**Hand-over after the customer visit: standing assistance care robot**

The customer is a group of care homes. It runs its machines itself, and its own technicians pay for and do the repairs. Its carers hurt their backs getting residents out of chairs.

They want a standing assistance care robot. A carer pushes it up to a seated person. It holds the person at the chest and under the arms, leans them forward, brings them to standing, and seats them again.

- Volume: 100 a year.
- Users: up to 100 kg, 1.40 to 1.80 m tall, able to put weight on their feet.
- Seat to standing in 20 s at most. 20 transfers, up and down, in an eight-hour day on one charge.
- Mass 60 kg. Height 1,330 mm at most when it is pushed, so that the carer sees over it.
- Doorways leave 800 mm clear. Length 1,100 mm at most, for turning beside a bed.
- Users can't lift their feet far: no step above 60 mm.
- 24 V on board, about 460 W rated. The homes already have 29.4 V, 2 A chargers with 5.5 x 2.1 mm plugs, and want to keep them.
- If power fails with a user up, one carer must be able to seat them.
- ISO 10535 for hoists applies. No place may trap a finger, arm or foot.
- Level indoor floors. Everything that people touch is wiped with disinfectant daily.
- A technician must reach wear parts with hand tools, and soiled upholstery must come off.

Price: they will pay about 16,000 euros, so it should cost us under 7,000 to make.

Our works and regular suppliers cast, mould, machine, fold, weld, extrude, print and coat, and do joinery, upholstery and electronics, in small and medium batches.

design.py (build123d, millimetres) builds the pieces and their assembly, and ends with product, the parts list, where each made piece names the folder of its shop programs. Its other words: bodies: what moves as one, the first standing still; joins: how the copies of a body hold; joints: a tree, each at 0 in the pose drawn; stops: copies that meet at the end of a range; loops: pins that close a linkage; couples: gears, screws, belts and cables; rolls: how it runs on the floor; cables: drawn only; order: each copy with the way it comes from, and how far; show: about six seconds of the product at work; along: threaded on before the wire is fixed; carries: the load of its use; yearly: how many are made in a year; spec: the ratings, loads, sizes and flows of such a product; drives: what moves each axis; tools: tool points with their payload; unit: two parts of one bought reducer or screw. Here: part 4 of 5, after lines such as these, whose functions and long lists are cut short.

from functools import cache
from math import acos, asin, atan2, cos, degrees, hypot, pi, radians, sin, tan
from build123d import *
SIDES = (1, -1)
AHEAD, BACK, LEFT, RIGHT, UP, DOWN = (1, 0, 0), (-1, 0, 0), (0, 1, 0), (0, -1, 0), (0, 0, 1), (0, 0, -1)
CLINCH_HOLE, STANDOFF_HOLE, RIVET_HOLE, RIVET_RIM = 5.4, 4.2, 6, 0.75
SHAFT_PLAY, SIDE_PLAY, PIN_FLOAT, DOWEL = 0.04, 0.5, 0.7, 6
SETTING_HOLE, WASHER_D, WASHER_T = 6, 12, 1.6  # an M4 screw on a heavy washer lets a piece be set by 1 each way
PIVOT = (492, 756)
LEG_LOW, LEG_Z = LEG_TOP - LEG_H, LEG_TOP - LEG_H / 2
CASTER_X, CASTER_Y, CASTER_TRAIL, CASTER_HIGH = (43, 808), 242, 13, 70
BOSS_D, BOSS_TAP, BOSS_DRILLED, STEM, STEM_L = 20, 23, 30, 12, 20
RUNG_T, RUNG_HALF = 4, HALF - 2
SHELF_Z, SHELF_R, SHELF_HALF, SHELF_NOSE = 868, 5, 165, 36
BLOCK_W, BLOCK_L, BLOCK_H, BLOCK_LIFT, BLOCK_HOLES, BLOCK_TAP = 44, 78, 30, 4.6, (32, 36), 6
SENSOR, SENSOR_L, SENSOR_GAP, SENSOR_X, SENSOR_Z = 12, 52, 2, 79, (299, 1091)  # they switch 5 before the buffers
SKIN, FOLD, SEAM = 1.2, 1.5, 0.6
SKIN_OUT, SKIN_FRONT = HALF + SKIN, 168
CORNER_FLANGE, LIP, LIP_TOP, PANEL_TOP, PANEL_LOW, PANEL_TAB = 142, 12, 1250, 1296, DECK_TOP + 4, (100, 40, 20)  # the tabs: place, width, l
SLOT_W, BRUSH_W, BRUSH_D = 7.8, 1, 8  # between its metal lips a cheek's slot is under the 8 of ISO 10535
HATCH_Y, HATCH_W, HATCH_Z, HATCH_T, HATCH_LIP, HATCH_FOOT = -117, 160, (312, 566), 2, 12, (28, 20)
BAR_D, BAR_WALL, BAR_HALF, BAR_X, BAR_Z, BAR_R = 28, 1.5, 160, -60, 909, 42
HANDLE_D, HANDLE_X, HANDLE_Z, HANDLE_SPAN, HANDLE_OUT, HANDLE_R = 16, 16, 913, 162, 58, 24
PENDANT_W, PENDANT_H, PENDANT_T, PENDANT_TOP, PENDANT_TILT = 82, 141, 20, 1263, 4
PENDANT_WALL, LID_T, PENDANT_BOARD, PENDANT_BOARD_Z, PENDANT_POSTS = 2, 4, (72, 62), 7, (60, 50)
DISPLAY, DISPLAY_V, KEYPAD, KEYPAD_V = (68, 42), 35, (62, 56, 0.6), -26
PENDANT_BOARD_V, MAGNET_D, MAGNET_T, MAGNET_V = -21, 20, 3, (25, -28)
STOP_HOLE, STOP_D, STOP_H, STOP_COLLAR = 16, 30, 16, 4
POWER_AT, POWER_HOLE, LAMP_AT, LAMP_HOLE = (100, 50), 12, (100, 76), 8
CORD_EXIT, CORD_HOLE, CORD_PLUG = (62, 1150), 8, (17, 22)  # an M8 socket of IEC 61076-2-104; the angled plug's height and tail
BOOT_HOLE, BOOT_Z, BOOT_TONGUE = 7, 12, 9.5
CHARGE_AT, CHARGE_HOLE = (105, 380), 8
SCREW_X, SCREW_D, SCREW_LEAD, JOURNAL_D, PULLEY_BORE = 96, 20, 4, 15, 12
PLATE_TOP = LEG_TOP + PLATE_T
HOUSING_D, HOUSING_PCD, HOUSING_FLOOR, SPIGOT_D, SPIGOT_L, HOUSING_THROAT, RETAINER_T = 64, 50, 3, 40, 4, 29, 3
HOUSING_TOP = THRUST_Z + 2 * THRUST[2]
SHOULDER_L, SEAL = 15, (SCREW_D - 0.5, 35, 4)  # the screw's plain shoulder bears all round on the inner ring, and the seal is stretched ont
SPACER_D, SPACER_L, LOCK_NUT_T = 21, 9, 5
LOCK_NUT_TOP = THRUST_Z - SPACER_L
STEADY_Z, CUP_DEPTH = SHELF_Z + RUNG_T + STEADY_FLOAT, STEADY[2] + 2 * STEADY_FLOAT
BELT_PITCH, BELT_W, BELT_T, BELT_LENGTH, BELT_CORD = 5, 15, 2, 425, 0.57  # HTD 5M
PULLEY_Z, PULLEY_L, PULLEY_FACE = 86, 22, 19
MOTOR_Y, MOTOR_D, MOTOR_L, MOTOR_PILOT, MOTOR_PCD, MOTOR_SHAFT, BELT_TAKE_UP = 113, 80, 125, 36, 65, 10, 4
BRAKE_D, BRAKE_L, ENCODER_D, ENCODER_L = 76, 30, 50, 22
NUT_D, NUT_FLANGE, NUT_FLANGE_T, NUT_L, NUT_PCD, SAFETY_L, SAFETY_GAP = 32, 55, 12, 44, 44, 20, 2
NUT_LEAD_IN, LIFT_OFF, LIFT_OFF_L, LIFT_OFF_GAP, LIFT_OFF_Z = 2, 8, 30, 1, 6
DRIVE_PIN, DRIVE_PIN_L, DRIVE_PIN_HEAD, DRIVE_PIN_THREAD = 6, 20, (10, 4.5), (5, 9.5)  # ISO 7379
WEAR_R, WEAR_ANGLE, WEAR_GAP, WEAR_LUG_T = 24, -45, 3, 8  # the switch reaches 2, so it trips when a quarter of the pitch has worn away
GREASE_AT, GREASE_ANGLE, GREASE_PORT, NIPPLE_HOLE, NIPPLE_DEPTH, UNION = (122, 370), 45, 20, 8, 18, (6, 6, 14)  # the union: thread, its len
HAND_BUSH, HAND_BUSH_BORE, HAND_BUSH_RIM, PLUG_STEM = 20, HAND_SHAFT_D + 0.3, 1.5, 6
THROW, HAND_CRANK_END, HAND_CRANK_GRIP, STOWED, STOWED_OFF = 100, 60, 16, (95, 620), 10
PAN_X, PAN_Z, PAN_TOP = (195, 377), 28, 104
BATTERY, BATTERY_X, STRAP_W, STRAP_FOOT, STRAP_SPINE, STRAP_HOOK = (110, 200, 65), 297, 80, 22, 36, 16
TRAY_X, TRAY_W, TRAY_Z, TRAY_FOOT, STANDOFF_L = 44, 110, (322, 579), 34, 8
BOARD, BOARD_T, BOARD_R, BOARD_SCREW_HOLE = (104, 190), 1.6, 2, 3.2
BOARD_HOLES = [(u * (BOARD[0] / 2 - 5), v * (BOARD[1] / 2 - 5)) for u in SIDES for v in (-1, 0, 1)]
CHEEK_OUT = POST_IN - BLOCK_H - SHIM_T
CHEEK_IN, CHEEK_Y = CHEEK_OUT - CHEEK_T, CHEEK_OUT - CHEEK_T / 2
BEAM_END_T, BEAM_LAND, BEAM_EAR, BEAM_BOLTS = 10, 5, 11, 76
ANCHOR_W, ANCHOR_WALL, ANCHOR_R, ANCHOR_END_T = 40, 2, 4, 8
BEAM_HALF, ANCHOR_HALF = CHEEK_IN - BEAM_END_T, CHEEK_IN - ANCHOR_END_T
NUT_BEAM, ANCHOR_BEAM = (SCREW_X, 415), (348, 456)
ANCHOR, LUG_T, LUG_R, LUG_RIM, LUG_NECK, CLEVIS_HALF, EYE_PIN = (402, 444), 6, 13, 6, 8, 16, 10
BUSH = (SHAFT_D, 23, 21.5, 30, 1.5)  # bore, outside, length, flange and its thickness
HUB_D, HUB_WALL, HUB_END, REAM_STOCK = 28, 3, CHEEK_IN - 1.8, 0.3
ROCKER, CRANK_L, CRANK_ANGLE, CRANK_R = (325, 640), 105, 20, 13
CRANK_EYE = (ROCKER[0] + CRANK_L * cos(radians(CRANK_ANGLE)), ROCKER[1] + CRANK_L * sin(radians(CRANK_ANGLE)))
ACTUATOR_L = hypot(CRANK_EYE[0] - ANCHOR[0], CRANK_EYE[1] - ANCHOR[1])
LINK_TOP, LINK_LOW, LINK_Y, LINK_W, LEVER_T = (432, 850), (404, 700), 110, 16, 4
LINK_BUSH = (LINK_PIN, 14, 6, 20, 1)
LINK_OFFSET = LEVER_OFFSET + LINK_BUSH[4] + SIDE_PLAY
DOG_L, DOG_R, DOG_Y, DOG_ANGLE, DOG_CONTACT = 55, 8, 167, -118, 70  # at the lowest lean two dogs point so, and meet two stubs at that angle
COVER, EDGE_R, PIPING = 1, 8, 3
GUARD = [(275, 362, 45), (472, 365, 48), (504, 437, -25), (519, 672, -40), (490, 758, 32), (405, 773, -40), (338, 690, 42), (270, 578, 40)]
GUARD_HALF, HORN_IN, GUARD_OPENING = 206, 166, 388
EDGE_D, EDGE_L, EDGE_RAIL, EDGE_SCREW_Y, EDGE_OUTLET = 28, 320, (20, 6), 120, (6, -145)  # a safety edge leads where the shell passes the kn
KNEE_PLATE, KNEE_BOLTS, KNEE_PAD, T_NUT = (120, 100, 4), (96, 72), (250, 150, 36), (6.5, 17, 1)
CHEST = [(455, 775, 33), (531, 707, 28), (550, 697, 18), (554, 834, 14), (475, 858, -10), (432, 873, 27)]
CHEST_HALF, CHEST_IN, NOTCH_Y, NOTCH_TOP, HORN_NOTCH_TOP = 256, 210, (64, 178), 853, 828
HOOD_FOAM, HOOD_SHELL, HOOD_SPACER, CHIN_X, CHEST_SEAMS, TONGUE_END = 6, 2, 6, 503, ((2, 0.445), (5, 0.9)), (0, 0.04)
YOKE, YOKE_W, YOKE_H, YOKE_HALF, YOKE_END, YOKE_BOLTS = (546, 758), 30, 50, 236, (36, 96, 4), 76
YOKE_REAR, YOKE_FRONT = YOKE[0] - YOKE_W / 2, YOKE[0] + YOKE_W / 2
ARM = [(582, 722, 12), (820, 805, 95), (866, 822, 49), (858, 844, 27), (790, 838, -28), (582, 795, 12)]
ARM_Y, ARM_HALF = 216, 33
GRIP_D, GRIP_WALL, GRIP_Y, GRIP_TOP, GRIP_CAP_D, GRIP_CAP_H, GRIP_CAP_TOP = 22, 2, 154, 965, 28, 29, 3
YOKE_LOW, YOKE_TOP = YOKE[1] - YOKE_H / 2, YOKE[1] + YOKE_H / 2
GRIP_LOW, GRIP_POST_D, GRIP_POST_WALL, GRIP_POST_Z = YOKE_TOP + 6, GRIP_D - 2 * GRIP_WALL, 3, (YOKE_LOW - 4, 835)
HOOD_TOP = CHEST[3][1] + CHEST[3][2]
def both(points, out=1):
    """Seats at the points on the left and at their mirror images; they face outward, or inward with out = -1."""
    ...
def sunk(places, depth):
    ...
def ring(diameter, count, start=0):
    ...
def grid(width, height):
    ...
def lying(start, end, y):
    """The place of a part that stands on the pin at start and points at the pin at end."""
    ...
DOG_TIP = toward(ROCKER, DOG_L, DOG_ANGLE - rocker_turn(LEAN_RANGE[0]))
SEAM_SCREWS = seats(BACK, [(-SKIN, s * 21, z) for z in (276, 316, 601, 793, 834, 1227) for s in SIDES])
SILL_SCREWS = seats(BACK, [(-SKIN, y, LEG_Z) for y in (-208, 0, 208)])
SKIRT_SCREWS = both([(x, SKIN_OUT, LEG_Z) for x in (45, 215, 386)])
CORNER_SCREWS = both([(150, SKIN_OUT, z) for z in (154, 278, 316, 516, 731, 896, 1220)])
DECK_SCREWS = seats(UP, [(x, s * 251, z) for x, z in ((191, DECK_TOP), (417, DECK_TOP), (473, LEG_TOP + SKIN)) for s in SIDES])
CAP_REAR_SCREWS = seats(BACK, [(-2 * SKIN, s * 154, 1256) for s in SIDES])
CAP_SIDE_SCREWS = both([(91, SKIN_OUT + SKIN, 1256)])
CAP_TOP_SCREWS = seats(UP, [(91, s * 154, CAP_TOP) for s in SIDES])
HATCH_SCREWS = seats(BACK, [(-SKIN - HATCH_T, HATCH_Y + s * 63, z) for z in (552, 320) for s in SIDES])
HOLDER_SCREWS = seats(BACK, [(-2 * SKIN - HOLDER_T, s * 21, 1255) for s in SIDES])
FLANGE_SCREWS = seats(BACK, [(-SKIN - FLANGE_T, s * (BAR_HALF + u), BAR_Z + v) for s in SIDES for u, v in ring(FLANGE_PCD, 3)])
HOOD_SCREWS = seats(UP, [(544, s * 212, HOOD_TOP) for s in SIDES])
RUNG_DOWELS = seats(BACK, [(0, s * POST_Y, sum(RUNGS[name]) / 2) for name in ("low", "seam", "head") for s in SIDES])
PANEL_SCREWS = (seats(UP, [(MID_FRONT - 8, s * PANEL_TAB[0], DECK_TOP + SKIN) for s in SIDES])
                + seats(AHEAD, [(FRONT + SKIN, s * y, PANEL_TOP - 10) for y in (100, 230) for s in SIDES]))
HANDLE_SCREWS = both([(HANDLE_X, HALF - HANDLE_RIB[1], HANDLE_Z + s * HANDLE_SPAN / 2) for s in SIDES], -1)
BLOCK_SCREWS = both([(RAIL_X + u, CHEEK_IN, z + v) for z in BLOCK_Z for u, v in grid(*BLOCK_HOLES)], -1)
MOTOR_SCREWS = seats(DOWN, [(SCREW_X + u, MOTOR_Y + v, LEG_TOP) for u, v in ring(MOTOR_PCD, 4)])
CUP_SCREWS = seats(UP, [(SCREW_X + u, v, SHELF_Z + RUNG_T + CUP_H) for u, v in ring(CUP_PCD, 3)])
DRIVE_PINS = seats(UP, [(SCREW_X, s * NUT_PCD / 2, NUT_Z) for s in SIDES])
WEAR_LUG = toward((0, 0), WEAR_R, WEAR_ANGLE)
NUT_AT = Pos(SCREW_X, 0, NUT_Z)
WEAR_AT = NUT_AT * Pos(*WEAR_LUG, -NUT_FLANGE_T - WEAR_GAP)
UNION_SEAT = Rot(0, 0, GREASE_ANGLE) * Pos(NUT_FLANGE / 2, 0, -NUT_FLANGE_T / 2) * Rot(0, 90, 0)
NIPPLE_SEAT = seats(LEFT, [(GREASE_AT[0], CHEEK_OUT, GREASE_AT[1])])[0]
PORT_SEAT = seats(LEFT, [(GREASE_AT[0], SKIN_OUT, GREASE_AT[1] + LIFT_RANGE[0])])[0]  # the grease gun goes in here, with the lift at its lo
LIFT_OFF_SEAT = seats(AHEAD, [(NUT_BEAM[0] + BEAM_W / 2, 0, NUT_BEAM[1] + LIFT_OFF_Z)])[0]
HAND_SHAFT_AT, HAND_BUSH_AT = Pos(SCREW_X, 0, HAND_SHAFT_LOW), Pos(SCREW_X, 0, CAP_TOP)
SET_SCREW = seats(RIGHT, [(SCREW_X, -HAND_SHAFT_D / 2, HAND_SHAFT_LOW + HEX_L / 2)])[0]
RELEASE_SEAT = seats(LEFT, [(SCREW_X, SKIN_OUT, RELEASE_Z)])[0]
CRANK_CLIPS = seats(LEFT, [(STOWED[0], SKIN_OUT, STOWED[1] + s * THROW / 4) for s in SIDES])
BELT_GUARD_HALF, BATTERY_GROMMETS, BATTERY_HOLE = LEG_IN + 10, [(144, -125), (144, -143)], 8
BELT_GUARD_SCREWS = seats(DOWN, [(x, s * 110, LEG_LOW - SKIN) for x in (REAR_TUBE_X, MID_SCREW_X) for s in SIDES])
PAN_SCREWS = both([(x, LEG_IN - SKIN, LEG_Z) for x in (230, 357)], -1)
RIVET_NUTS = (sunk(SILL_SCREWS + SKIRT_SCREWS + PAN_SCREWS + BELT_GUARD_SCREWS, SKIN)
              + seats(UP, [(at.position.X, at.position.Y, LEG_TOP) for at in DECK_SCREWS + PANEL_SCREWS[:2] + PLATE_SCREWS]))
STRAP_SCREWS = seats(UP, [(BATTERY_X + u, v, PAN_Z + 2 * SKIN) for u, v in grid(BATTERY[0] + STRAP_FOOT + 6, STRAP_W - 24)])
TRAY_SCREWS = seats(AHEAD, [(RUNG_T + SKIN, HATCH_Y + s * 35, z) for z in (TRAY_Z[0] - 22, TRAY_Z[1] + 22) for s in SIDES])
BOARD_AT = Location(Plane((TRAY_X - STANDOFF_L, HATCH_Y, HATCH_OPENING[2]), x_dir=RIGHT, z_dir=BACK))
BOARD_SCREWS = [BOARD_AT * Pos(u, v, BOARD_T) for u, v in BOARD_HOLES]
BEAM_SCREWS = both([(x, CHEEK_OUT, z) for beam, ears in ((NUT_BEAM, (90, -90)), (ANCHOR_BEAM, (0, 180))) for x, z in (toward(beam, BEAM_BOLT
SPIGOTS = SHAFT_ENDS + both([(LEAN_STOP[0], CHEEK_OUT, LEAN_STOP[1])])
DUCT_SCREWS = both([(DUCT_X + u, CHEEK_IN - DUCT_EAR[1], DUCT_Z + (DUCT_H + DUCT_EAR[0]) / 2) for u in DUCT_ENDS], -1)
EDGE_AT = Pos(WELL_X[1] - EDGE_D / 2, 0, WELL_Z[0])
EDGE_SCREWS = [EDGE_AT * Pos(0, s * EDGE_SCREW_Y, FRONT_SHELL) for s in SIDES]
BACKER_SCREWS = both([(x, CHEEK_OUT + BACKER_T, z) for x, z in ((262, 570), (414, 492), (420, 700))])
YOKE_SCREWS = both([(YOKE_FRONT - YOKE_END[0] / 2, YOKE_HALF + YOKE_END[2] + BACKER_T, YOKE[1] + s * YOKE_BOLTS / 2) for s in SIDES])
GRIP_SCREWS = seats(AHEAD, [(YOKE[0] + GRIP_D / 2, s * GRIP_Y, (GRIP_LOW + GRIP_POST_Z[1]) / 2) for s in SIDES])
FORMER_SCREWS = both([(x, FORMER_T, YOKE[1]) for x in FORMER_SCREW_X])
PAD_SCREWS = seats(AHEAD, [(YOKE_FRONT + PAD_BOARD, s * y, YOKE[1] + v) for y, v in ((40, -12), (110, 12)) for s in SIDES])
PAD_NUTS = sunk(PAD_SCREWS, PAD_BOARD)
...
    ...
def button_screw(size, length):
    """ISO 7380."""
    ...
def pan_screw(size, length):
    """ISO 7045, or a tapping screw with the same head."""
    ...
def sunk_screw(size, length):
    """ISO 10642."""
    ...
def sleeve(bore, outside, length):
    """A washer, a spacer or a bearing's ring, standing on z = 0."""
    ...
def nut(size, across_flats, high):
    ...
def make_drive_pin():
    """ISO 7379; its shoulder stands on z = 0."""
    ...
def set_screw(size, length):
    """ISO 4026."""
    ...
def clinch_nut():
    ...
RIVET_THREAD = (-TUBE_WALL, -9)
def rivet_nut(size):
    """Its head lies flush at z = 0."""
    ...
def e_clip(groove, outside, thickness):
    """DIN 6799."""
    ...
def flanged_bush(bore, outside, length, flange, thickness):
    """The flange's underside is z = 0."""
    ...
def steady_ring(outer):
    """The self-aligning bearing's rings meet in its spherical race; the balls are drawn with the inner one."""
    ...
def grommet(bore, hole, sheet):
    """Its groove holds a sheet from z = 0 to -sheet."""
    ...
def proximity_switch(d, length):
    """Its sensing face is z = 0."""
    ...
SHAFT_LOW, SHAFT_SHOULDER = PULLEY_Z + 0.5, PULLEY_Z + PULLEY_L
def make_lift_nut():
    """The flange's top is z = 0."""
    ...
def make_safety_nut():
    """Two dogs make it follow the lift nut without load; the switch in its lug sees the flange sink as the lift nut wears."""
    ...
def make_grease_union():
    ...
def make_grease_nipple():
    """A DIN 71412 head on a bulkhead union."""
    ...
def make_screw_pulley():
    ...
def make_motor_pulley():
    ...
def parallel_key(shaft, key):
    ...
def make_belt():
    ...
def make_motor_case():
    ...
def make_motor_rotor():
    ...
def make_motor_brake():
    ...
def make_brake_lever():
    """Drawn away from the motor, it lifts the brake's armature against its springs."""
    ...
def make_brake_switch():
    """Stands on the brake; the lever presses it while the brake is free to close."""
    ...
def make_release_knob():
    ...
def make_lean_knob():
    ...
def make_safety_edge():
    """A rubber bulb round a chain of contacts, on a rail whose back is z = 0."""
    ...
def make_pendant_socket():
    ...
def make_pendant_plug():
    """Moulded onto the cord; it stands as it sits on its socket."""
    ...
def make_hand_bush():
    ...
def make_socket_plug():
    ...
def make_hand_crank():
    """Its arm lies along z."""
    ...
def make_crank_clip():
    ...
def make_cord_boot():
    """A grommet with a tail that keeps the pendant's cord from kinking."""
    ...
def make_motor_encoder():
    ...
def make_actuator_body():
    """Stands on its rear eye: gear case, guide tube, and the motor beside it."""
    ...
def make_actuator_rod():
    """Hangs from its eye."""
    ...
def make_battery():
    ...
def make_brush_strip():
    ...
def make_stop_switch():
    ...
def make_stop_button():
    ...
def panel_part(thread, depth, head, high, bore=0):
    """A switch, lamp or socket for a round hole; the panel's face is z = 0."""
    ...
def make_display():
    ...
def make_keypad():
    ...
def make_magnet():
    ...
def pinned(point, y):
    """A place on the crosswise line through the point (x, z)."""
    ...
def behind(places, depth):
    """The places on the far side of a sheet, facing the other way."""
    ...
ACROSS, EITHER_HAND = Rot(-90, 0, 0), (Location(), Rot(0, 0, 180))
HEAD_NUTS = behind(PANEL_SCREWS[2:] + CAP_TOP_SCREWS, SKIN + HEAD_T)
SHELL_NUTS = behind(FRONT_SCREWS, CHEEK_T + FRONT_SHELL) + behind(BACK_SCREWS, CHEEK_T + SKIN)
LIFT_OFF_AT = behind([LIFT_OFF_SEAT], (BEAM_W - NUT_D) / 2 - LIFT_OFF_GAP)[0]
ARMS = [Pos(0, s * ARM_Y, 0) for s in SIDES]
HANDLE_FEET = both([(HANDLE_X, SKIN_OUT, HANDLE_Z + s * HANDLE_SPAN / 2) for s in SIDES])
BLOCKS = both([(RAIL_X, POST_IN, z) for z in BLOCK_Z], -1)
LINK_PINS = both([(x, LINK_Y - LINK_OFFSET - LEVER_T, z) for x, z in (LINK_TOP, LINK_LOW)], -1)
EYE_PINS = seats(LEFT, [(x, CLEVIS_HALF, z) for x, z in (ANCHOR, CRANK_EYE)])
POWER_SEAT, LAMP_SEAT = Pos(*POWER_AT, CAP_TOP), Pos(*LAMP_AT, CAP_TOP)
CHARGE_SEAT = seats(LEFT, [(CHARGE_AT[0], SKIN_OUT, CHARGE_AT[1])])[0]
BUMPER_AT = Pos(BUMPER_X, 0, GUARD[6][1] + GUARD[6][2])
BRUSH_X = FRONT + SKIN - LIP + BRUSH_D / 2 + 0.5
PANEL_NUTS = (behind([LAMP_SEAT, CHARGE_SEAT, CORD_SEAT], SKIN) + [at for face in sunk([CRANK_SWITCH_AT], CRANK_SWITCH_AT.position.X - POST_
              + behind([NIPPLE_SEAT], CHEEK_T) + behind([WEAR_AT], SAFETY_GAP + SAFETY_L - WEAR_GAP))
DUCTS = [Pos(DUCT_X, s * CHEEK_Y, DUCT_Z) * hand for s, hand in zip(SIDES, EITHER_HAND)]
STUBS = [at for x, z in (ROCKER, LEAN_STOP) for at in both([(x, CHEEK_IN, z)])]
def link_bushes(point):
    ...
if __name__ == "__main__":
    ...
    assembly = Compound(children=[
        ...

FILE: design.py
        Pos(SCREW_X, 0, HOUSING_TOP + RETAINER_T) * sleeve(*SEAL),  # Screw seal-1
        NUT_AT * make_lift_nut(),  # Lift nut-1
        NUT_AT * make_safety_nut(),  # Safety nut-1
        *[at * make_drive_pin() for at in DRIVE_PINS],  # Drive pin
        WEAR_AT * proximity_switch(LIFT_OFF, LIFT_OFF_L),  # Wear switch-1
        NUT_AT * UNION_SEAT * make_grease_union(),  # Grease union-1
        NIPPLE_SEAT * make_grease_nipple(),  # Grease nipple-1
        LIFT_OFF_AT * proximity_switch(LIFT_OFF, LIFT_OFF_L),  # Lift-off switch-1
        LIFT_OFF_SEAT * nut(LIFT_OFF, 13, 4),  # Lift-off nut-1
        Pos(SCREW_X, 0, STEADY_Z) * steady_ring(True),  # Steady outer ring-1
        Pos(SCREW_X, 0, STEADY_Z) * steady_ring(False),  # Steady inner ring-1
        Pos(SCREW_X, 0, SHELF_Z + RUNG_T) * make_steady_cup(),  # Steady cup-1
        *[at * cap_screw(4, 30) for at in sunk(CUP_SCREWS, -WASHER_T)],  # Cup screw
        HAND_SHAFT_AT * make_hand_shaft(),  # Hand shaft-1
        SET_SCREW * set_screw(4, 4),  # Set screw-1
        MOTOR_AT * make_motor_case(),  # Motor case-1
        MOTOR_AT * make_motor_rotor(),  # Motor rotor-1
        MOTOR_AT * Pos(0, 0, MOTOR_L) * make_motor_brake(),  # Motor brake-1
        MOTOR_AT * Pos(0, 0, MOTOR_L) * make_brake_lever(),  # Brake lever-1
        MOTOR_AT * Pos(0, 0, MOTOR_L + BRAKE_L) * make_brake_switch(),  # Brake switch-1
        MOTOR_AT * Pos(0, 0, MOTOR_L + BRAKE_L) * make_motor_encoder(),  # Motor encoder-1
        *[at * button_screw(5, 16) for at in MOTOR_SCREWS],  # Motor screw
        SCREW_AT * parallel_key(PULLEY_BORE, 4),  # Screw key-1
        Pos(SCREW_X, 0, PULLEY_Z) * make_screw_pulley(),  # Screw pulley-1
        Pos(SCREW_X, 0, PULLEY_Z - 1.2) * sleeve(5.3, 15, 1.2),  # Screw pulley washer-1
        Pos(SCREW_X, 0, PULLEY_Z - 1.2) * Rot(180, 0, 0) * cap_screw(5, 12),  # Screw pulley bolt-1
        Pos(SCREW_X, MOTOR_Y, 0) * parallel_key(MOTOR_SHAFT, 3),  # Motor key-1
        Pos(SCREW_X, MOTOR_Y, PULLEY_Z) * make_motor_pulley(),  # Motor pulley-1
        Pos(SCREW_X, MOTOR_Y, PULLEY_Z - 1) * sleeve(4.3, 12, 1),  # Motor pulley washer-1
        Pos(SCREW_X, MOTOR_Y, PULLEY_Z - 1) * Rot(180, 0, 0) * cap_screw(4, 10),  # Motor pulley bolt-1
        Pos(SCREW_X, 0, PULLEY_Z) * make_belt(),  # Belt-1
        Location() * make_belt_guard(),  # Belt guard-1
        *[Pos(x, y, LEG_LOW) * grommet(BATTERY_HOLE - 3, BATTERY_HOLE, SKIN) for x, y in BATTERY_GROMMETS],  # Battery grommet
        *[at * pan_screw(4, 10) for at in BELT_GUARD_SCREWS],  # Belt guard screw

        *[Pos(0, s * CHEEK_Y, 0) * make_cheek() for s in SIDES],  # Cheek
        *[at * make_cable_duct() for at in DUCTS],  # Cable duct
        *[at * pan_screw(4, 6) for at in DUCT_SCREWS],  # Duct screw
        *[at * make_block_shim() for at in sunk(BLOCKS, -BLOCK_H)],  # Block shim
        *[at * cap_screw(5, 12) for at in BLOCK_SCREWS],  # Block screw
        pinned(NUT_BEAM, 0) * make_nut_beam(),  # Nut beam-1
        pinned(ANCHOR_BEAM, 0) * make_anchor_beam(),  # Anchor beam-1
        *[pinned(NUT_BEAM, s * (BEAM_HALF + BEAM_END_T / 2)) * make_beam_end() for s in SIDES],  # Beam end
        *[pinned(ANCHOR_BEAM, s * (ANCHOR_HALF + ANCHOR_END_T / 2)) * make_anchor_end() for s in SIDES],  # Anchor end
        *[at * button_screw(8, 16) for at in BEAM_SCREWS],  # Beam screw
        *[pinned(ANCHOR, s * (CLEVIS_HALF - LUG_T / 2)) * make_anchor_lug() for s in SIDES],  # Anchor lug
        pinned(PIVOT, 0) * ACROSS * make_pivot_shaft(),  # Pivot shaft-1
        *[at * make_rocker_stub() for at in STUBS],  # Rocker stub
        *[at * sleeve(6.4, 18, 1.6) for at in SPIGOTS],  # Shaft washer
        *[at * button_screw(6, 16) for at in sunk(SPIGOTS, -1.6)],  # Shaft screw
        pinned(ROCKER, 0) * ACROSS * make_rocker_tube(),  # Rocker tube-1
        *[lying(ROCKER, LINK_LOW, y) * make_rocker_arm() for y in LEVER_YS],  # Rocker arm
        *[lying(ROCKER, CRANK_EYE, s * (CLEVIS_HALF - LEVER_T / 2)) * make_rocker_crank() for s in SIDES],  # Rocker crank
        *[lying(ROCKER, DOG_TIP, s * DOG_Y) * make_rocker_dog() for s in SIDES],  # Rocker dog
        *[at * flanged_bush(*BUSH) for at in both([(ROCKER[0], HUB_END, ROCKER[1])])],  # Rocker bush
        *[at * flanged_bush(*LINK_BUSH) for at in link_bushes(LINK_LOW)],  # Arm bush
        *[lying(LINK_LOW, LINK_TOP, s * LINK_Y + k * (LINK_OFFSET + LEVER_T / 2)) * make_link() for s in SIDES for k in SIDES],  # Link
        *[at * make_link_pin() for at in LINK_PINS],  # Link pin
        *[at * e_clip(10, 20, 1.2) for at in sunk(LINK_PINS, 2 * (LINK_OFFSET + LEVER_T) + PIN_FLOAT + 1.22)],  # Link clip
        ACTUATOR_AT * make_actuator_body(),  # Actuator body-1
        ACTUATOR_AT * Pos(0, 0, ACTUATOR_L) * make_actuator_rod(),  # Actuator rod-1
        *[at * make_eye_pin() for at in EYE_PINS],  # Eye pin
        *[at * e_clip(8, 16, 1) for at in sunk(EYE_PINS, 2 * CLEVIS_HALF + PIN_FLOAT + 1.02)],  # Eye clip

        Location() * make_front_shell(),  # Front shell-1
        EDGE_AT * make_safety_edge(),  # Safety edge-1
        *[at * pan_screw(4, 6) for at in EDGE_SCREWS],  # Edge screw
        Location() * make_back_shell(),  # Back shell-1
        LEAN_KNOB_SEAT * make_lean_knob(),  # Lean knob-1
        *[at * clinch_nut() for at in SHELL_NUTS],  # Shell nut
        *[at * pan_screw(4, 10) for at in FRONT_SCREWS + BACK_SCREWS],  # Shell screw
        Location() * make_back_foam(),  # Back foam-1
        Location() * make_left_guard_board(),  # Left guard board-1
        Location() * make_right_guard_board(),  # Right guard board-1
        *[at * sunk_screw(4, 12) for at in BACKER_SCREWS],  # Guard board screw
        Location() * make_left_guard_foam(),  # Left guard foam-1
        Location() * make_right_guard_foam(),  # Right guard foam-1
        *[Pos(0, y, 0) * make_guard_lining() for y in (CHEEK_OUT - COVER, -CHEEK_OUT)],  # Guard lining
        *[Pos(0, y, 0) * make_guard_band() for y in (CHEEK_OUT - COVER, -band_half(GUARD_HALF))],  # Guard band
        Location() * make_back_cover(),  # Back cover-1
        Location() * make_left_guard_cover(),  # Left guard cover-1
        Location() * make_right_guard_cover(),  # Right guard cover-1
        *[Pos(0, s * (band_half(GUARD_HALF) + PIPING / 2), 0) * piping(GUARD) for s in SIDES],  # Guard piping
        BUMPER_AT * make_bumper_foam(),  # Bumper foam-1
        BUMPER_AT * make_bumper_cover(),  # Bumper cover-1

        pinned(YOKE, 0) * make_yoke(),  # Yoke-1
        *[Pos(YOKE_FRONT - YOKE_END[0] / 2, s * (YOKE_HALF + YOKE_END[2] / 2), YOKE[1]) * make_yoke_end() for s in SIDES],  # Yoke end
        *[pinned(PIVOT, y) * make_chest_lever() for y in LEVER_YS],  # Chest lever
        *[at * make_pivot_hub() for at in both([(PIVOT[0], HUB_END, PIVOT[1])])],  # Pivot hub
        *[at * flanged_bush(*BUSH) for at in both([(PIVOT[0], HUB_END, PIVOT[1])])],  # Pivot bush
        *[at * flanged_bush(*LINK_BUSH) for at in link_bushes(LINK_TOP)],  # Lever bush
        *[Pos(YOKE_REAR, s * ARM_Y, YOKE[1]) * make_arm_tube() for s in SIDES],  # Arm tube
        *[Pos(YOKE[0], s * GRIP_Y, GRIP_LOW) * make_grip() for s in SIDES],  # Grip
        *[Pos(YOKE[0], s * GRIP_Y, 0) * make_grip_post() for s in SIDES],  # Grip post
        *[at * button_screw(5, 6) for at in GRIP_SCREWS],  # Grip screw
        *[Pos(YOKE[0], s * GRIP_Y, HOOD_TOP) * make_grip_collar() for s in SIDES],  # Grip collar
        *[Pos(YOKE[0], s * GRIP_Y, GRIP_TOP) * make_grip_cap() for s in SIDES],  # Grip cap
        Location() * make_left_chest_board(),  # Left chest board-1
        Location() * make_right_chest_board(),  # Right chest board-1
        *[at * sunk_screw(4, 10) for at in YOKE_SCREWS],  # Chest board screw
        Location() * make_hood_shell(),  # Hood shell-1
        Location() * make_chin_shell(),  # Chin shell-1
        Location() * make_hood_foam(),  # Hood foam-1
        Location() * make_chin_foam(),  # Chin foam-1
        Location() * make_left_chest_foam(),  # Left chest foam-1
        Location() * make_right_chest_foam(),  # Right chest foam-1
        Location() * make_hood_cover(),  # Hood cover-1
        Location() * make_chin_cover(),  # Chin cover-1
        Location() * make_left_chest_cover(),  # Left chest cover-1
        Location() * make_right_chest_cover(),  # Right chest cover-1
        *[Pos(0, s * (band_half(CHEST_HALF) + PIPING / 2), 0) * piping(CHEST) for s in SIDES],  # Chest piping
        *[at * pan_screw(3, 16) for at in HOOD_SCREWS],  # Hood screw
        *[at * sleeve(3.2, HOOD_SPACER, HOOD_FOAM) for at in sunk(HOOD_SCREWS, COVER + HOOD_FOAM)],  # Hood spacer
        *[at * make_hood_post() for at in sunk(HOOD_SCREWS, HOOD_TOP - YOKE_TOP)],  # Hood post
        PAD_AT * make_pad_board(),  # Pad board-1
        *[at * rivet_nut(4) for at in PAD_NUTS],  # Pad nut
        *[at * sunk_screw(4, 16) for at in PAD_SCREWS],  # Pad screw
        PAD_AT * make_pad_foam(),  # Pad foam-1
        PAD_AT * make_pad_cover(),  # Pad cover-1
        PAD_AT * make_pad_band(),  # Pad band-1
        *[at * make_left_arm_former() for at in ARMS],  # Left arm former
        *[at * make_right_arm_former() for at in ARMS],  # Right arm former
        *[arm * at * sunk_screw(4, 12) for at in FORMER_SCREWS for arm in ARMS],  # Former screw
        *[at * make_left_arm_foam() for at in ARMS],  # Left arm foam
        *[at * make_right_arm_foam() for at in ARMS],  # Right arm foam
        *[at * make_arm_band() for at in ARMS],  # Arm band
        *[at * make_left_arm_cover() for at in ARMS],  # Left arm cover
        *[at * make_right_arm_cover() for at in ARMS],  # Right arm cover
        *[at * Pos(0, s * (band_half(ARM_HALF) + PIPING / 2), 0) * piping(ARM) for at in ARMS for s in SIDES],  # Arm piping

        Location() * make_board_tray(),  # Board tray-1
        *[at * pan_screw(4, 5) for at in TRAY_SCREWS],  # Tray screw
        *[at * sleeve(3, STANDOFF_HOLE, STANDOFF_L) for at in sunk(BOARD_SCREWS, BOARD_T + STANDOFF_L)],  # Standoff
        BOARD_AT * make_controller_board(),  # Controller board-1
        *[at * pan_screw(3, 6) for at in BOARD_SCREWS],  # Board screw
        Location() * make_battery_pan(),  # Battery pan-1
        *[at * clinch_nut() for at in behind(STRAP_SCREWS, 2 * SKIN)],  # Pan nut
        *[at * pan_screw(4, 10) for at in PAN_SCREWS],  # Pan screw
        Pos(BATTERY_X, 0, PAN_Z + SKIN) * make_battery(),  # Battery-1
        Pos(BATTERY_X, 0, PAN_Z + SKIN) * make_battery_strap(),  # Battery strap-1
        *[at * pan_screw(4, 6) for at in STRAP_SCREWS],  # Strap screw

        Location() * make_left_lower_skin(),  # Left lower skin-1
        Location() * make_right_lower_skin(),  # Right lower skin-1
        Location() * make_left_middle_skin(),  # Left middle skin-1
        Location() * make_right_middle_skin(),  # Right middle skin-1
        Location() * make_left_upper_skin(),  # Left upper skin-1
        Location() * make_right_upper_skin(),  # Right upper skin-1
        *[at * pan_screw(4, 6) for at in SEAM_SCREWS],  # Skin screw
        *[at * pan_screw(4, 10) for at in SILL_SCREWS + SKIRT_SCREWS],  # Skirt screw
        Location() * make_left_front_corner(),  # Left front corner-1
        Location() * make_right_front_corner(),  # Right front corner-1
        *[at * clinch_nut() for at in behind(CORNER_SCREWS, 2 * SKIN)],  # Corner nut
        *[at * pan_screw(4, 6) for at in CORNER_SCREWS],  # Corner screw
        Location() * make_front_panel(),  # Front panel-1
        *[at * pan_screw(4, 10) for at in PANEL_SCREWS],  # Panel screw
        *[Pos(BRUSH_X, s * (CHEEK_Y + k * (SLOT_W - BRUSH_W) / 2), PANEL_LOW) * make_brush_strip() for s in SIDES for k in (s, -s)],  # Brush strip
        Location() * make_deck(),  # Deck-1
        Location() * make_toe_strip(),  # Toe strip-1
        *[at * pan_screw(4, 10) for at in DECK_SCREWS],  # Deck screw
        Location() * make_cap(),  # Cap-1
        *[at * clinch_nut() for at in behind(CAP_SIDE_SCREWS, 2 * SKIN)],  # Cap nut
        *[at * pan_screw(4, 8) for at in CAP_REAR_SCREWS + CAP_SIDE_SCREWS + CAP_TOP_SCREWS],  # Cap screw
        Location() * make_hatch(),  # Hatch-1
        *[at * clinch_nut() for at in behind(HATCH_SCREWS[:2], HATCH_T + SKIN)],  # Hatch nut
        *[at * pan_screw(4, 8) for at in HATCH_SCREWS],  # Hatch screw
        Location(Plane((-SKIN, 0, BAR_Z), x_dir=LEFT, z_dir=BACK)) * make_push_bar(),  # Push bar-1
        *[Location(Plane((-SKIN, s * BAR_HALF, BAR_Z), x_dir=(0, s, 0), z_dir=BACK)) * make_bar_flange() for s in SIDES],  # Bar flange
        *[at * sunk_screw(4, 12) for at in FLANGE_SCREWS],  # Flange screw
        *[at * Rot(0, 0, 90) * make_side_handle() for at in both([(HANDLE_X, SKIN_OUT, HANDLE_Z)])],  # Side handle
        *[at * make_handle_plug() for at in HANDLE_FEET],  # Handle plug
        *[at * cap_screw(6, 16) for at in HANDLE_SCREWS],  # Handle screw
        STOP_AT * make_stop_switch(),  # Stop switch-1
        STOP_AT * make_stop_button(),  # Stop button-1
        behind([STOP_AT], SKIN)[0] * nut(STOP_HOLE, 19, 3),  # Stop nut-1
        POWER_SEAT * panel_part(POWER_HOLE, 22, 14, 4),  # Power switch-1
        behind([POWER_SEAT], SKIN)[0] * nut(POWER_HOLE, 14, 2.5),  # Power nut-1
        LAMP_SEAT * panel_part(LAMP_HOLE, 18, 10, 3),  # Status lamp-1
        CHARGE_SEAT * panel_part(CHARGE_HOLE, 13, 10, 2, 5.6),  # Charge socket-1
        *[at * nut(8, 11, 2) for at in PANEL_NUTS],  # Panel nut
        CORD_SEAT * make_pendant_socket(),  # Pendant socket-1
        CORD_SEAT * make_pendant_plug(),  # Pendant plug-1
        PORT_SEAT * grommet(0, GREASE_PORT, SKIN),  # Port plug-1
        HAND_BUSH_AT * make_hand_bush(),  # Hand bush-1
        behind([HAND_BUSH_AT], SKIN)[0] * nut(HAND_BUSH, 24, 4),  # Bush nut-1
        HAND_BUSH_AT * Pos(0, 0, HAND_BUSH_RIM) * make_socket_plug(),  # Socket plug-1
        RELEASE_SEAT * make_release_knob(),  # Release knob-1
        *[at * nut(POWER_HOLE, 14, 2.5) for at in behind([RELEASE_SEAT, LEAN_KNOB_SEAT], SKIN)],  # Release nut
        *[at * make_crank_clip() for at in CRANK_CLIPS],  # Crank clip
        pinned(STOWED, SKIN_OUT + STOWED_OFF) * make_hand_crank(),  # Hand crank-1

        Location() * make_pendant_holder(),  # Pendant holder-1
        *[at * sunk_screw(3, 10) for at in HOLDER_SCREWS],  # Holder screw

        PENDANT_AT * make_pendant_case(),  # Pendant case-1
        PENDANT_AT * make_pendant_lid(),  # Pendant lid-1
        PENDANT_AT * Pos(0, PENDANT_BOARD_V, PENDANT_BOARD_Z) * make_pendant_board(),  # Pendant board-1
        PENDANT_AT * Pos(0, DISPLAY_V) * make_display(),  # Display-1
        PENDANT_AT * Pos(0, KEYPAD_V) * make_keypad(),  # Keypad-1
        *[PENDANT_AT * Pos(0, v) * make_magnet() for v in MAGNET_V],  # Magnet
        *[PENDANT_AT * at * pan_screw(2.9, 13) for at in PENDANT_SCREWS],  # Pendant screw
        PENDANT_AT * Pos(0, -PENDANT_H / 2, BOOT_Z) * Rot(90, 0, 0) * make_cord_boot(),  # Pendant grommet-1
    ])


STEEL, STRONG_STEEL, STAINLESS, SHAFT_STEEL = "mild steel S235", "structural steel S355", "stainless steel 304", "steel C45"
SHEET_ALU, PLATE_ALU, TUBE_ALU = "aluminium 5052-H32", "aluminium 6061-T6", "aluminium 6063-T6"
BEIGE, BLACK, SATIN, GREY, WHITE = "#b9a78f paint", "black paint", "anodised aluminium", "#94928a leather", "white plastic"
CASTER = "twin-wheel caster 60 mm, M12 stem, 80 kg; the rear two with pedal brake on wheels and swivel"
GUIDE = "profile rail guide size 20, 880 long, with two blocks"
LEAD_SCREW = "lead screw Tr20x4 with machined ends, bronze flange nut with grease hole, and safety nut"
MOTOR = "DC motor 24 V 200 W 3000 rpm 0.64 Nm with spring-applied brake 24 V 10 W, hand release with monitoring switch, and encoder"
ACTUATOR = "linear actuator 24 V 8 A 4000 N 14 mm/s, stroke 60, holds 6000 N, self-locking, with safety nut, damped hand release, end switches and Hall sensor"
STOP = "emergency stop button 16 mm, normally closed, 24 V 3 A"

MADE = [
    (STRONG_STEEL, BEIGE, ["Left leg", "Right leg", "Mid tube", "Left gusset back", "Right gusset back", "Gusset side", "Gusset toe", "Footplate", "Knee post", "Knee collar", "Knee plate"]),
    (STEEL, BEIGE, ["Leg cap", "Rear tube", "Toe tube", "Caster boss", "Foot rib"]),
    (STRONG_STEEL, BLACK, ["Anchor beam", "Anchor lug", "Rocker tube", "Rocker crank", "Rocker dog", "Yoke", "Chest lever", "Arm tube", "Grip post"]),
    (STEEL, BLACK, ["Anchor end", "Rocker arm", "Link", "Yoke end", "Pivot hub", "Hood post"]),
    (SHAFT_STEEL, "nickel", ["Pivot shaft", "Rocker stub", "Link pin", "Eye pin"]),
    (SHAFT_STEEL, "zinc steel", ["Buffer post", "Bearing spacer"]),
    (STAINLESS, "polished stainless steel", ["Push bar", "Bar flange", "Side handle", "Grip"]),
    (STAINLESS, "stainless steel", ["Handle plug"]),
    ("stainless steel 430", "stainless steel", ["Pendant holder"]),
    (TUBE_ALU, "aluminium", ["Left upright", "Right upright", "Nut beam"]),
    (PLATE_ALU, "aluminium", ["Low rung", "Mid rung", "Seam rung", "Head rung", "Drive plate", "Thrust housing", "Bearing retainer", "Steady cup", "Beam end"]),
    (PLATE_ALU, SATIN, ["Hand shaft"]),
    (PLATE_ALU, "black anodised aluminium", ["Cheek"]),
    (SHEET_ALU, "aluminium", ["Push rung", "Head beam", "Board tray", "Battery pan", "Battery strap", "Belt guard", "Back shell", "Switch bracket", "Block shim"]),
    (SHEET_ALU, "black anodised aluminium", ["Hood shell"]),
    (SHEET_ALU, BLACK, ["Front shell"]),
    (SHEET_ALU, SATIN, [f"{side} {piece}" for side in ("Left", "Right") for piece in ("lower skin", "middle skin", "upper skin", "front corner")]
     + ["Front panel", "Cap", "Hatch", "Deck", "Toe strip"]),
    ("plywood", "plywood", ["Left guard board", "Right guard board", "Left chest board", "Right chest board"]),
    ("plywood", BLACK, ["Pad board", "Knee board", "Left arm former", "Right arm former"]),
    ("ABS", "black plastic", ["Chin shell"]),
    ("foam", "dark grey foam", [f"{pad} foam" for pad in ("Knee", "Back", "Left guard", "Right guard", "Bumper", "Hood", "Chin", "Left chest", "Right chest", "Pad", "Left arm", "Right arm")]),
    ("leather", GREY, [f"{pad} cover" for pad in ("Knee", "Back", "Left guard", "Right guard", "Bumper", "Hood", "Chin", "Left chest", "Right chest", "Pad", "Left arm", "Right arm")]
     + ["Arm band", "Pad band", "Knee band", "Guard band", "Guard lining"]),
    ("ABS", "#e8d6ae plastic", ["Grip cap"]),
    ("ABS", WHITE, ["Grip collar"]),
    ("PA12", WHITE, ["Pendant case", "Pendant lid"]),
    ("PA12", "black plastic", ["Cable duct"]),
    ("FR4", "green plastic", ["Controller board", "Pendant board"]),
]
STANDARD = {
    "ISO4762 M4x8": ["Head screw", "Bracket screw"], "ISO4762 M4x10": ["Motor pulley bolt"], "ISO4762 M4x16": ["Plate screw"], "ISO4762 M4x30": ["Cup screw"],
    "ISO4762 M5x12": ["Block screw", "Screw pulley bolt"], "ISO4762 M5x16": ["Rail screw"], "ISO4762 M5x35": ["Housing screw"],
    "ISO4762 M6x12": ["Gusset screw"], "ISO4762 M6x16": ["Handle screw"], "ISO4026 M4x4": ["Set screw"], "ISO2338 6x10": ["Rung dowel"],
    "ISO7380 M5x6": ["Grip screw"], "ISO7380 M5x12": ["Knee screw"], "ISO7380 M5x16": ["Motor screw"], "ISO7380 M5x35": ["Buffer screw"], "ISO7380 M6x16": ["Shaft screw"], "ISO7380 M8x16": ["Beam screw"],
    "ISO7045 M3x5": ["Clip screw"], "ISO7045 M3x6": ["Board screw"], "ISO7045 M3x16": ["Hood screw"], "ISO7045 M4x5": ["Tray screw"], "ISO7045 M4x6": ["Strap screw", "Skin screw", "Corner screw", "Duct screw", "Edge screw"],
    "ISO7045 M4x8": ["Cap screw", "Hatch screw"], "ISO7045 M4x10": ["Shell screw", "Skirt screw", "Panel screw", "Deck screw", "Pan screw", "Belt guard screw"],
    "ISO10642 M3x10": ["Holder screw"], "ISO10642 M4x10": ["Rung screw", "Chest board screw"], "ISO10642 M4x12": ["Flange screw", "Guard board screw", "Former screw"],
    "ISO10642 M4x16": ["Pad screw"], "TAPPING 2.9x13": ["Pendant screw"], "CLINCH M4": ["Head nut", "Shell nut", "Pan nut", "Corner nut", "Cap nut", "Hatch nut"],
    "STANDOFF M3x8": ["Standoff"], "DIN6799 8": ["Eye clip"], "DIN6799 10": ["Link clip"], "MAGNET 20x3": ["Magnet"],
}
BRIGHT = ("Skin screw", "Skirt screw", "Corner screw", "Panel screw", "Deck screw", "Cap screw", "Hatch screw", "Flange screw", "Holder screw", "Hood screw")


def thread(male, size, pitch, start, end):
    return {"male": male, "d": size, "pitch": pitch, "from": list(start), "to": list(end)}


def unit(name, finish, material, grams, *threads):
    return {"bought": name, "finish": finish, "material": material, "grams": grams, **({"threads": list(threads)} if threads else {})}


M8_BARREL = thread(True, LIFT_OFF, 1, (0, 0, -1), (0, 0, 4 - LIFT_OFF_L))
SAFETY_LOW = -NUT_FLANGE_T - SAFETY_GAP - SAFETY_L
UNITS = {
    **{name: unit("blind rivet nut M4, small countersunk head", "zinc steel", "steel", 1, thread(False, 4, 0.7, *[(0, 0, z) for z in RIVET_THREAD])) for name in ("Rivet nut", "Pad nut")},
    "Knee nut": unit("T-nut M5 for wood", "zinc steel", "steel", 3, thread(False, 5, 0.8, (0, 0, T_NUT[2]), (0, 0, -8))),
    "Post plug": unit("ribbed plug for tube 40 x 25 x 2.5", "black plastic", "HDPE", 5),
    **{f"{pad} piping": unit(f"vinyl piping 3 mm, sewn into the seam, {length} m", GREY, "leather", grams) for pad, length, grams in (("Guard", 1.4, 11), ("Chest", 0.7, 5), ("Arm", 0.9, 7))},
    "Caster stem": unit(CASTER, "blackened steel", "steel", 45, thread(True, STEM, 1.75, (0, 0, CASTER_HIGH), (0, 0, CASTER_HIGH + STEM_L))),
    "Caster body": unit(CASTER, "black plastic", "PA6", 50),
    "Caster pedal": unit(CASTER, "black plastic", "PA6", 2),
    "Caster wheels": unit(CASTER, "black plastic", "PA6", 90),
    "Rail": unit(GUIDE, "steel", "hardened steel", 1940),
    "Rail block": unit(GUIDE, "steel", "hardened steel", 300, *[thread(False, 5, 0.8, (u, v, BLOCK_H), (u, v, BLOCK_H - BLOCK_TAP)) for u, v in grid(*BLOCK_HOLES)]),
    "Buffer": unit("polyurethane sleeve 14 x 20 x 9, 90 Shore A", "black plastic", "polyurethane", 2),
    "Limit switch": unit("inductive proximity switch M12x1, 4 mm on all metals, 24 V, NPN open collector, normally closed", "chrome", "brass", 25,
                         thread(True, SENSOR, 1, (0, 0, -1), (0, 0, 4 - SENSOR_L))),
    "Switch nut": unit("sensor nut M12x1", "chrome", "brass", 4, thread(False, SENSOR, 1, (0, 0, 0), (0, 0, 4))),
    "Lift-off switch": unit("inductive proximity switch M8x1, 2 mm on all metals, 24 V, NPN open collector, normally open", "chrome", "brass", 12, M8_BARREL),
    "Lift-off nut": unit("sensor nut M8x1", "chrome", "brass", 2, thread(False, LIFT_OFF, 1, (0, 0, 0), (0, 0, 4))),
    "Wear switch": unit("inductive proximity switch M8x1, 2 mm on all metals, 24 V, NPN open collector, normally closed", "chrome", "brass", 12, M8_BARREL),
    "Crank switch": unit("coded magnetic safety switch M8x1, 24 V 1 A, closed while its magnet is within 20 mm", "black plastic", "PBT", 8, M8_BARREL),
    "Safety edge": unit(f"safety edge {EDGE_D} x {EDGE_L} on aluminium rail, normally closed, 24 V 1 A, 20 mm overtravel", "black rubber", "rubber", 160,
                        *[thread(False, 4, 0.7, (0, s * EDGE_SCREW_Y, 0), (0, s * EDGE_SCREW_Y, -EDGE_RAIL[1])) for s in SIDES]),
    "Hood spacer": unit("nylon spacer 3.2 x 6 x 6", WHITE, "PA6", 0.2),
    "Thrust outer ring": unit("sealed angular contact ball bearing 7202-2RS, 15 x 35 x 11", "steel", "bearing steel", 32),
    "Thrust inner ring": unit("sealed angular contact ball bearing 7202-2RS, 15 x 35 x 11", "steel", "bearing steel", 14),
    "Steady outer ring": unit("self-aligning ball bearing 2202-2RS, 15 x 35 x 14", "steel", "bearing steel", 42),
    "Steady inner ring": unit("self-aligning ball bearing 2202-2RS, 15 x 35 x 14", "steel", "bearing steel", 18),
    "Lead screw": unit(LEAD_SCREW, "steel", "steel", 1500, thread(True, JOURNAL_D, 1, (0, 0, SHAFT_SHOULDER), (0, 0, LOCK_NUT_TOP + 3)),
                       thread(True, SCREW_D, SCREW_LEAD, (0, 0, HOUSING_TOP + SHOULDER_L), (0, 0, STEADY_Z - 1)), thread(False, 5, 0.8, (0, 0, SHAFT_LOW), (0, 0, SHAFT_LOW + 14))),
    "Screw seal": unit("axial shaft seal with flinger, RB 20 x 35 x 4", "black rubber", "rubber NBR", 6),
    "Lift nut": unit(LEAD_SCREW, "bronze", "bronze", 330, thread(False, SCREW_D, SCREW_LEAD, (0, 0, 6 - NUT_FLANGE_T), (0, 0, NUT_L - NUT_FLANGE_T)),
                     *[thread(False, DRIVE_PIN_THREAD[0], 0.8, (0, s * NUT_PCD / 2, 0), (0, s * NUT_PCD / 2, -NUT_FLANGE_T)) for s in SIDES],
                     thread(False, UNION[0], 1, UNION_SEAT.position, sunk([UNION_SEAT], UNION[1] + 2)[0].position)),
    "Safety nut": unit(LEAD_SCREW, "bronze", "bronze", 105, thread(False, LIFT_OFF, 1, (*WEAR_LUG, SAFETY_LOW), (*WEAR_LUG, SAFETY_LOW + WEAR_LUG_T))),
    "Drive pin": unit("shoulder screw ISO 7379 6 x 20, M5", "blackened steel", "steel", 8, thread(True, DRIVE_PIN_THREAD[0], 0.8, (0, 0, 0), (0, 0, -DRIVE_PIN_THREAD[1]))),
    "Grease union": unit("straight union M6 for 4 mm grease line", "steel", "brass", 5, thread(True, UNION[0], 1, (0, 0, 0), (0, 0, -UNION[1]))),
    "Grease nipple": unit("bulkhead grease nipple DIN 71412, M8x1, for 4 mm line", "zinc steel", "steel", 8, thread(True, NIPPLE_HOLE, 1, (0, 0, 0), (0, 0, -8))),
    "Port plug": unit("blanking grommet 20 mm", "#c8c8c8 rubber", "rubber", 2),
    "Lock nut": unit("bearing lock nut KM2, M15x1, self-locking", "steel", "steel", 11, thread(False, JOURNAL_D, 1, (0, 0, -LOCK_NUT_T), (0, 0, 0))),
    "Motor case": unit(MOTOR, "black paint", "steel", 1450, *[thread(False, 5, 0.8, (u, v, 0), (u, v, 11)) for u, v in ring(MOTOR_PCD, 4)]),
    "Motor rotor": unit(MOTOR, "steel", "steel", 750, thread(False, 4, 0.7, (0, 0, SHAFT_LOW - PLATE_TOP), (0, 0, SHAFT_LOW - PLATE_TOP + 12))),
    "Motor brake": unit(MOTOR, "zinc steel", "steel", 400),
    "Brake lever": unit(MOTOR, "zinc steel", "steel", 20),
    "Brake switch": unit(MOTOR, "black plastic", "PBT", 3),
    "Motor encoder": unit(MOTOR, "black plastic", "PBT", 40),
    "Screw pulley": unit("toothed pulley HTD 5M, 60 teeth, bore 12 with keyway", "aluminium", "aluminium", 340),
    "Motor pulley": unit("toothed pulley HTD 5M, 15 teeth, flanged, bore 10 with keyway", "aluminium", "aluminium", 18),
    "Belt": unit(f"toothed belt HTD {BELT_LENGTH}-5M-{BELT_W}", "black rubber", "rubber", 25),
    "Screw key": unit("parallel key DIN 6885 B 4x4x14", "steel", "steel", 2),
    "Motor key": unit("parallel key DIN 6885 B 3x3x14", "steel", "steel", 1),
    "Screw pulley washer": unit("washer ISO 7093 M5", "zinc steel", "steel", 1.5),
    "Motor pulley washer": unit("washer ISO 7093 M4", "zinc steel", "steel", 1),
    "Setting washer": unit("heavy washer DIN 7349 M4", "zinc steel", "steel", 1.2),
    "Shaft washer": unit("washer ISO 7093 M6", "zinc steel", "steel", 3),
    **{name: unit("flanged plain bush 20 x 23 x 21.5, PTFE lined", "bronze", "bronze", 20) for name in ("Pivot bush", "Rocker bush")},
    **{name: unit("flanged plain bush 12 x 14 x 6, PTFE lined", "bronze", "bronze", 3) for name in ("Lever bush", "Arm bush")},
    "Actuator body": unit(ACTUATOR, "black paint", "aluminium", 1550),
    "Actuator rod": unit(ACTUATOR, "stainless steel", "stainless steel", 220),
    "Battery": unit("lithium-ion battery pack 24 V 10 Ah, 35 A, with protection board and thermistor", "#2b4f8f plastic", "ABS", 1700),
    "Brush strip": unit("nylon pile strip 1 x 8, self-adhesive", "black plastic", "PA6", 6),
    "Wire saddle": unit("stand-off wire saddle 20 mm, self-adhesive", WHITE, "PA6", 2),
    "Cable clip": unit("P-clip for 6 mm cable", WHITE, "PA6", 0.6),
    "Shelf grommet": unit("grommet 22 x 26", "black rubber", "rubber", 3),
    "Battery grommet": unit("strain relief grommet 5 x 8", "black rubber", "rubber", 1),
    "Carriage plug": unit("keyed plug and socket, 12 poles, 13 A, latching, with screw foot", WHITE, "PA6", 20),
    "Pendant socket": unit("panel socket M8, 4 poles, keyed, 30 V 3 A, with lead", "chrome", "brass", 6, *[thread(True, CORD_HOLE, 1, (0, 0, a), (0, 0, b)) for a, b in ((0, -8), (2, 9))]),
    "Pendant plug": unit("angled plug M8, 4 poles, keyed, screw-locked, moulded onto the coiled cord", WHITE, "TPU", 7, thread(False, CORD_HOLE, 1, (0, 0, 2.5), (0, 0, 9))),
    "Pendant grommet": unit("strain relief grommet 4 x 7 with bend guard", "white rubber", "rubber", 2),
    "Hand bush": unit("panel bearing bush M20x1, bore 16", WHITE, "acetal (POM)", 3, thread(True, HAND_BUSH, 1, (0, 0, 0), (0, 0, -18))),
    "Bush nut": unit("panel nut M20x1", "black plastic", "PA6", 1, thread(False, HAND_BUSH, 1, (0, 0, 0), (0, 0, 4))),
    "Socket plug": unit("blanking plug 16 mm with coded magnet", "#c8c8c8 rubber", "rubber", 5),
    "Release knob": unit("pull knob with wire, twist to lock, M12x0.75 sleeve", "#e02820 plastic", "PA6", 20, thread(True, POWER_HOLE, 0.75, (0, 0, 0), (0, 0, -8))),
    "Lean knob": unit("pull knob with Bowden cable, spring return, M12x0.75 sleeve", "#e02820 plastic", "PA6", 25, thread(True, POWER_HOLE, 0.75, (0, 0, 0), (0, 0, -8))),
    "Hand crank": unit("hand crank with 8 mm hexagon bit, 100 mm throw", "zinc steel", "steel", 100),
    "Crank clip": unit("tool clip 8 mm, self-adhesive", WHITE, "PA6", 2),
    "Stop switch": unit(STOP, "black plastic", "PA6", 20, thread(True, STOP_HOLE, 1, (0, 0, 0), (0, 0, -12))),
    "Stop button": unit(STOP, "#e02820 plastic", "PA6", 8),
    "Stop nut": unit("panel nut M16x1", "black plastic", "PA6", 1, thread(False, STOP_HOLE, 1, (0, 0, 0), (0, 0, 3))),
    "Power switch": unit("latching push switch 12 mm, 24 V 2 A", "stainless steel", "stainless steel", 10, thread(True, POWER_HOLE, 0.75, (0, 0, 0), (0, 0, -8))),
    **{name: unit("panel nut M12x0.75", "steel", "brass", 1, thread(False, POWER_HOLE, 0.75, (0, 0, 0), (0, 0, 2.5))) for name in ("Power nut", "Release nut")},
    "Status lamp": unit("panel LED 8 mm, 5 V with resistor", "chrome", "brass", 4, thread(True, LAMP_HOLE, 1, (0, 0, 0), (0, 0, -8))),
    "Charge socket": unit("panel socket 5.5 x 2.1, 30 V 3 A", "chrome", "brass", 4, thread(True, CHARGE_HOLE, 1, (0, 0, 0), (0, 0, -8))),
    "Panel nut": unit("panel nut M8x1", "steel", "brass", 1, thread(False, 8, 1, (0, 0, 0), (0, 0, 2))),
    "Display": unit("graphic LCD module 128 x 64, 5 V, serial", "#5d7d7a plastic", "glass", 25),
    "Keypad": unit("membrane keypad, three keys, self-adhesive", WHITE, "PET", 3),
}


def n(name, count=1, first=1):
    """The names of a piece's copies; count may be the list of their places."""
    return [f"{name}-{k + first}" for k in range(count if isinstance(count, int) else len(count))]


def ones(*names):
    return [f"{name}-1" for name in names]


def put(names, way=None, travel=60):
    names = [names] if isinstance(names, str) else names
    return {"put": names, "from": list(way), "travel": travel} if way else {"put": names}


def each(name, places, travel=40, first=1, only=slice(None)):
    """Steps that bring the copies in along the z of their places."""
    ways = {}
    for copy, at in zip(n(name, places, first)[only], places[only]):
        ways.setdefault(tuple(round(v, 4) + 0 for v in at.z_axis.direction), []).append(copy)
    return [put(names, way, travel) for way, names in ways.items()]


def wrapped(name):
    return {"put": [name], "in_place": "wound"}


def group(name, *steps):
    return {"group": name, "steps": list(steps)}


def pairs(firsts, seconds, how):
    """Joins each of the firsts to its share of the seconds."""
    return [[a, seconds[k * len(seconds) // len(firsts)], how] for k, a in enumerate(firsts)]


def pedal_of(caster):
    return [f"Caster pedal-{k}" for k, name in enumerate(LOCKED_CASTERS, 1) if name == caster]


def across(name, moving, on, point, **more):
    return {"name": name, "type": "hinge", "on": on, "moves": moving, "at": [point[0], more.pop("y", 0), point[1]], "axis": list(RIGHT), **more}


LEGS, GUSSET_BACKS, HANDS = ones("Left leg", "Right leg"), ones("Left gusset back", "Right gusset back"), (("Left", LEFT), ("Right", RIGHT))
GUARD_COPIES = (ones("Front shell", "Safety edge", "Back shell", "Lean knob", "Back foam", "Back cover", "Bumper foam", "Bumper cover",
                     *[f"{side} guard {layer}" for side, _ in HANDS for layer in ("board", "foam", "cover")])
                + ["Release nut-2"] + n("Edge screw", 2) + n("Guard band", 2) + n("Guard lining", 2) + n("Guard piping", 2) + n("Shell nut", SHELL_NUTS) + n("Shell screw", FRONT_SCREWS + BACK_SCREWS) + n("Guard board screw", BACKER_SCREWS))
CHEST_COPIES = (ones("Yoke", "Pad board", "Pad foam", "Pad cover", "Pad band", *[f"{part} {layer}" for part in ("Hood", "Chin") for layer in ("shell", "foam", "cover")],
                     *[f"{side} chest {layer}" for side, _ in HANDS for layer in ("board", "foam", "cover")])
                + [c for name in ("Yoke end", "Pivot hub", "Pivot bush", "Arm tube", "Grip", "Grip post", "Grip screw", "Grip collar", "Grip cap", "Hood screw", "Hood spacer", "Hood post", "Arm band",
                                  "Chest piping", "Left arm former", "Right arm former", "Left arm foam", "Right arm foam", "Left arm cover", "Right arm cover") for c in n(name, 2)]
                + [c for name in ("Chest lever", "Lever bush", "Chest board screw", "Pad nut", "Pad screw", "Arm piping") for c in n(name, 4)] + n("Former screw", 8))

BODIES = {
    "frame": [],
    "carriage": ones("Nut beam", "Anchor beam", "Pivot shaft", "Lift nut", "Safety nut", "Lift-off switch", "Lift-off nut", "Wear switch", "Grease union", "Grease nipple", "Carriage plug",
                     "Eye pin", "Eye clip") + ["Cable clip-2"] + n("Clip screw", 3, 2) + n("Panel nut", 2, 6)
    + [c for name in ("Cheek", "Cable duct", "Beam end", "Anchor end", "Anchor lug", "Drive pin") for c in n(name, 2)]
    + [c for name in ("Rail block", "Block shim", "Rocker stub", "Duct screw") for c in n(name, 4)] + n("Shaft washer", SPIGOTS) + n("Shaft screw", SPIGOTS)
    + n("Block screw", BLOCK_SCREWS) + n("Beam screw", BEAM_SCREWS) + GUARD_COPIES,
    "chest support": CHEST_COPIES,
    "rocker": ["Rocker tube-1", "Eye pin-2", "Eye clip-2"] + n("Rocker crank", 2) + n("Rocker dog", 2) + n("Rocker bush", 2) + n("Rocker arm", 4) + n("Arm bush", 4),
    "left links": n("Link", 2) + n("Link pin", 2) + n("Link clip", 2),
    "right links": n("Link", 2, 3) + n("Link pin", 2, 3) + n("Link clip", 2, 3),
    "actuator": ["Actuator body-1"],
    "actuator rod": ["Actuator rod-1"],
    "lead screw": ones("Lead screw", "Screw seal", "Bearing spacer", "Lock nut", "Steady inner ring", "Hand shaft", "Set screw", "Screw key", "Screw pulley", "Screw pulley washer", "Screw pulley bolt") + n("Thrust inner ring", 2),
    "rotor": ones("Motor rotor", "Motor key", "Motor pulley", "Motor pulley washer", "Motor pulley bolt"),
    **{f"{name} caster": [f"Caster body-{k}", *pedal_of(name)] for k, name in enumerate(CASTERS, 1)},
    **{f"{name} wheels": [f"Caster wheels-{k}"] for k, name in enumerate(CASTERS, 1)},
}

JOINS = [
    # MIG welds of the base, the anchor beam, the rocker and the chest frame; TIG on aluminium and stainless
    *[[leg_copy, other, "weld"] for leg_copy in LEGS for other in ones("Rear tube", "Mid tube", "Toe tube", "Footplate")],
    *pairs(n("Leg cap", 2), LEGS, "weld"), *pairs(n("Caster boss", 2), LEGS, "weld"), *pairs(n("Caster boss", 2, 3), LEGS, "weld"),
    *[join for gussets in (GUSSET_BACKS, n("Gusset side", 4), n("Gusset toe", 2)) for join in pairs(gussets, LEGS, "weld")],
    *pairs(n("Gusset side", 4), GUSSET_BACKS, "weld"), *pairs(n("Gusset side", 4), n("Gusset toe", 2), "weld"),
    *pairs(n("Foot rib", 2), ["Footplate-1"], "weld"), *pairs(ones("Mid tube", "Knee plate"), ["Knee post-1"], "weld"),
    *[[collar, other, "weld"] for collar in n("Knee collar", 2) for other in ones("Mid tube", "Knee post")],
    *pairs(n("Beam end", 2), ["Nut beam-1"], "weld"), *pairs(n("Anchor end", 2) + n("Anchor lug", 2), ["Anchor beam-1"], "weld"),
    *pairs(n("Rocker arm", 4) + n("Rocker crank", 2) + n("Rocker dog", 2), ["Rocker tube-1"], "weld"),
    *pairs(n("Chest lever", 4) + n("Yoke end", 2) + n("Arm tube", 2) + n("Grip post", 2) + n("Hood post", 2), ["Yoke-1"], "weld"), *pairs(n("Chest lever", 4), n("Pivot hub", 2), "weld"),
    *pairs(n("Bar flange", 2), ["Push bar-1"], "weld"), *pairs(n("Handle plug", 4), n("Side handle", 2), "weld"),
    # Rivet nuts, bushes and clinch parts go in after coating. The screws of the drives, the carriage and the chest support are set with thread locker.
    *[[copy, f"{base_tube_at(at)}-1", "crimp"] for copy, at in zip(n("Rivet nut", RIVET_NUTS), RIVET_NUTS)],
    *pairs(n("Pad nut", 4), ["Yoke-1"], "crimp"), *pairs(n("Knee nut", 4), ["Knee board-1"], "press"), ["Post plug-1", "Knee post-1", "press"],
    *[[copy, f"{HANDS[k % 2][0]} upright-1", "press"] for k, copy in enumerate(n("Rung dowel", RUNG_DOWELS))],
    *pairs(n("Rocker bush", 2), ["Rocker tube-1"], "press"), *pairs(n("Pivot bush", 2), n("Pivot hub", 2), "press"),
    *pairs(n("Arm bush", 4), n("Rocker arm", 4), "press"), *pairs(n("Lever bush", 4), n("Chest lever", 4), "press"),
    *pairs(ones("Steady inner ring", "Screw seal"), ["Lead screw-1"], "press"),
    *pairs(n("Shell nut", 6), ["Front shell-1"], "press"), *pairs(n("Shell nut", 4, 7), ["Back shell-1"], "press"), *pairs(n("Head nut", HEAD_NUTS), ["Head beam-1"], "press"),
    *pairs(n("Pan nut", 4), ["Battery pan-1"], "press"), *pairs(n("Standoff", BOARD_HOLES), ["Board tray-1"], "press"),
    *pairs(n("Corner nut", CORNER_SCREWS), ones("Left front corner", "Right front corner"), "press"),
    *pairs(n("Cap nut", 2), ones("Left upper skin", "Right upper skin"), "press"), *pairs(n("Hatch nut", 2), ["Right middle skin-1"], "press"),
    *pairs(n("Grip cap", 2), n("Grip", 2), "glue"), *pairs(n("Grip collar", 2), n("Grip", 2), "glue"),
    *pairs(n("Link clip", 4), n("Link pin", 4), "snap"), *pairs(n("Eye clip", 2), n("Eye pin", 2), "snap"),
    *pairs(n("Brush strip", 4), ones("Left front corner", "Front panel", "Front panel", "Right front corner"), "glue"),
    *pairs(n("Wire saddle", 2), ones("Mid rung", "Seam rung"), "glue"),
    *pairs(n("Crank clip", 2), ["Left middle skin-1"], "glue"), *pairs(n("Crank clip", 2), ["Hand crank-1"], "snap"), ["Socket plug-1", "Hand bush-1", "press"],
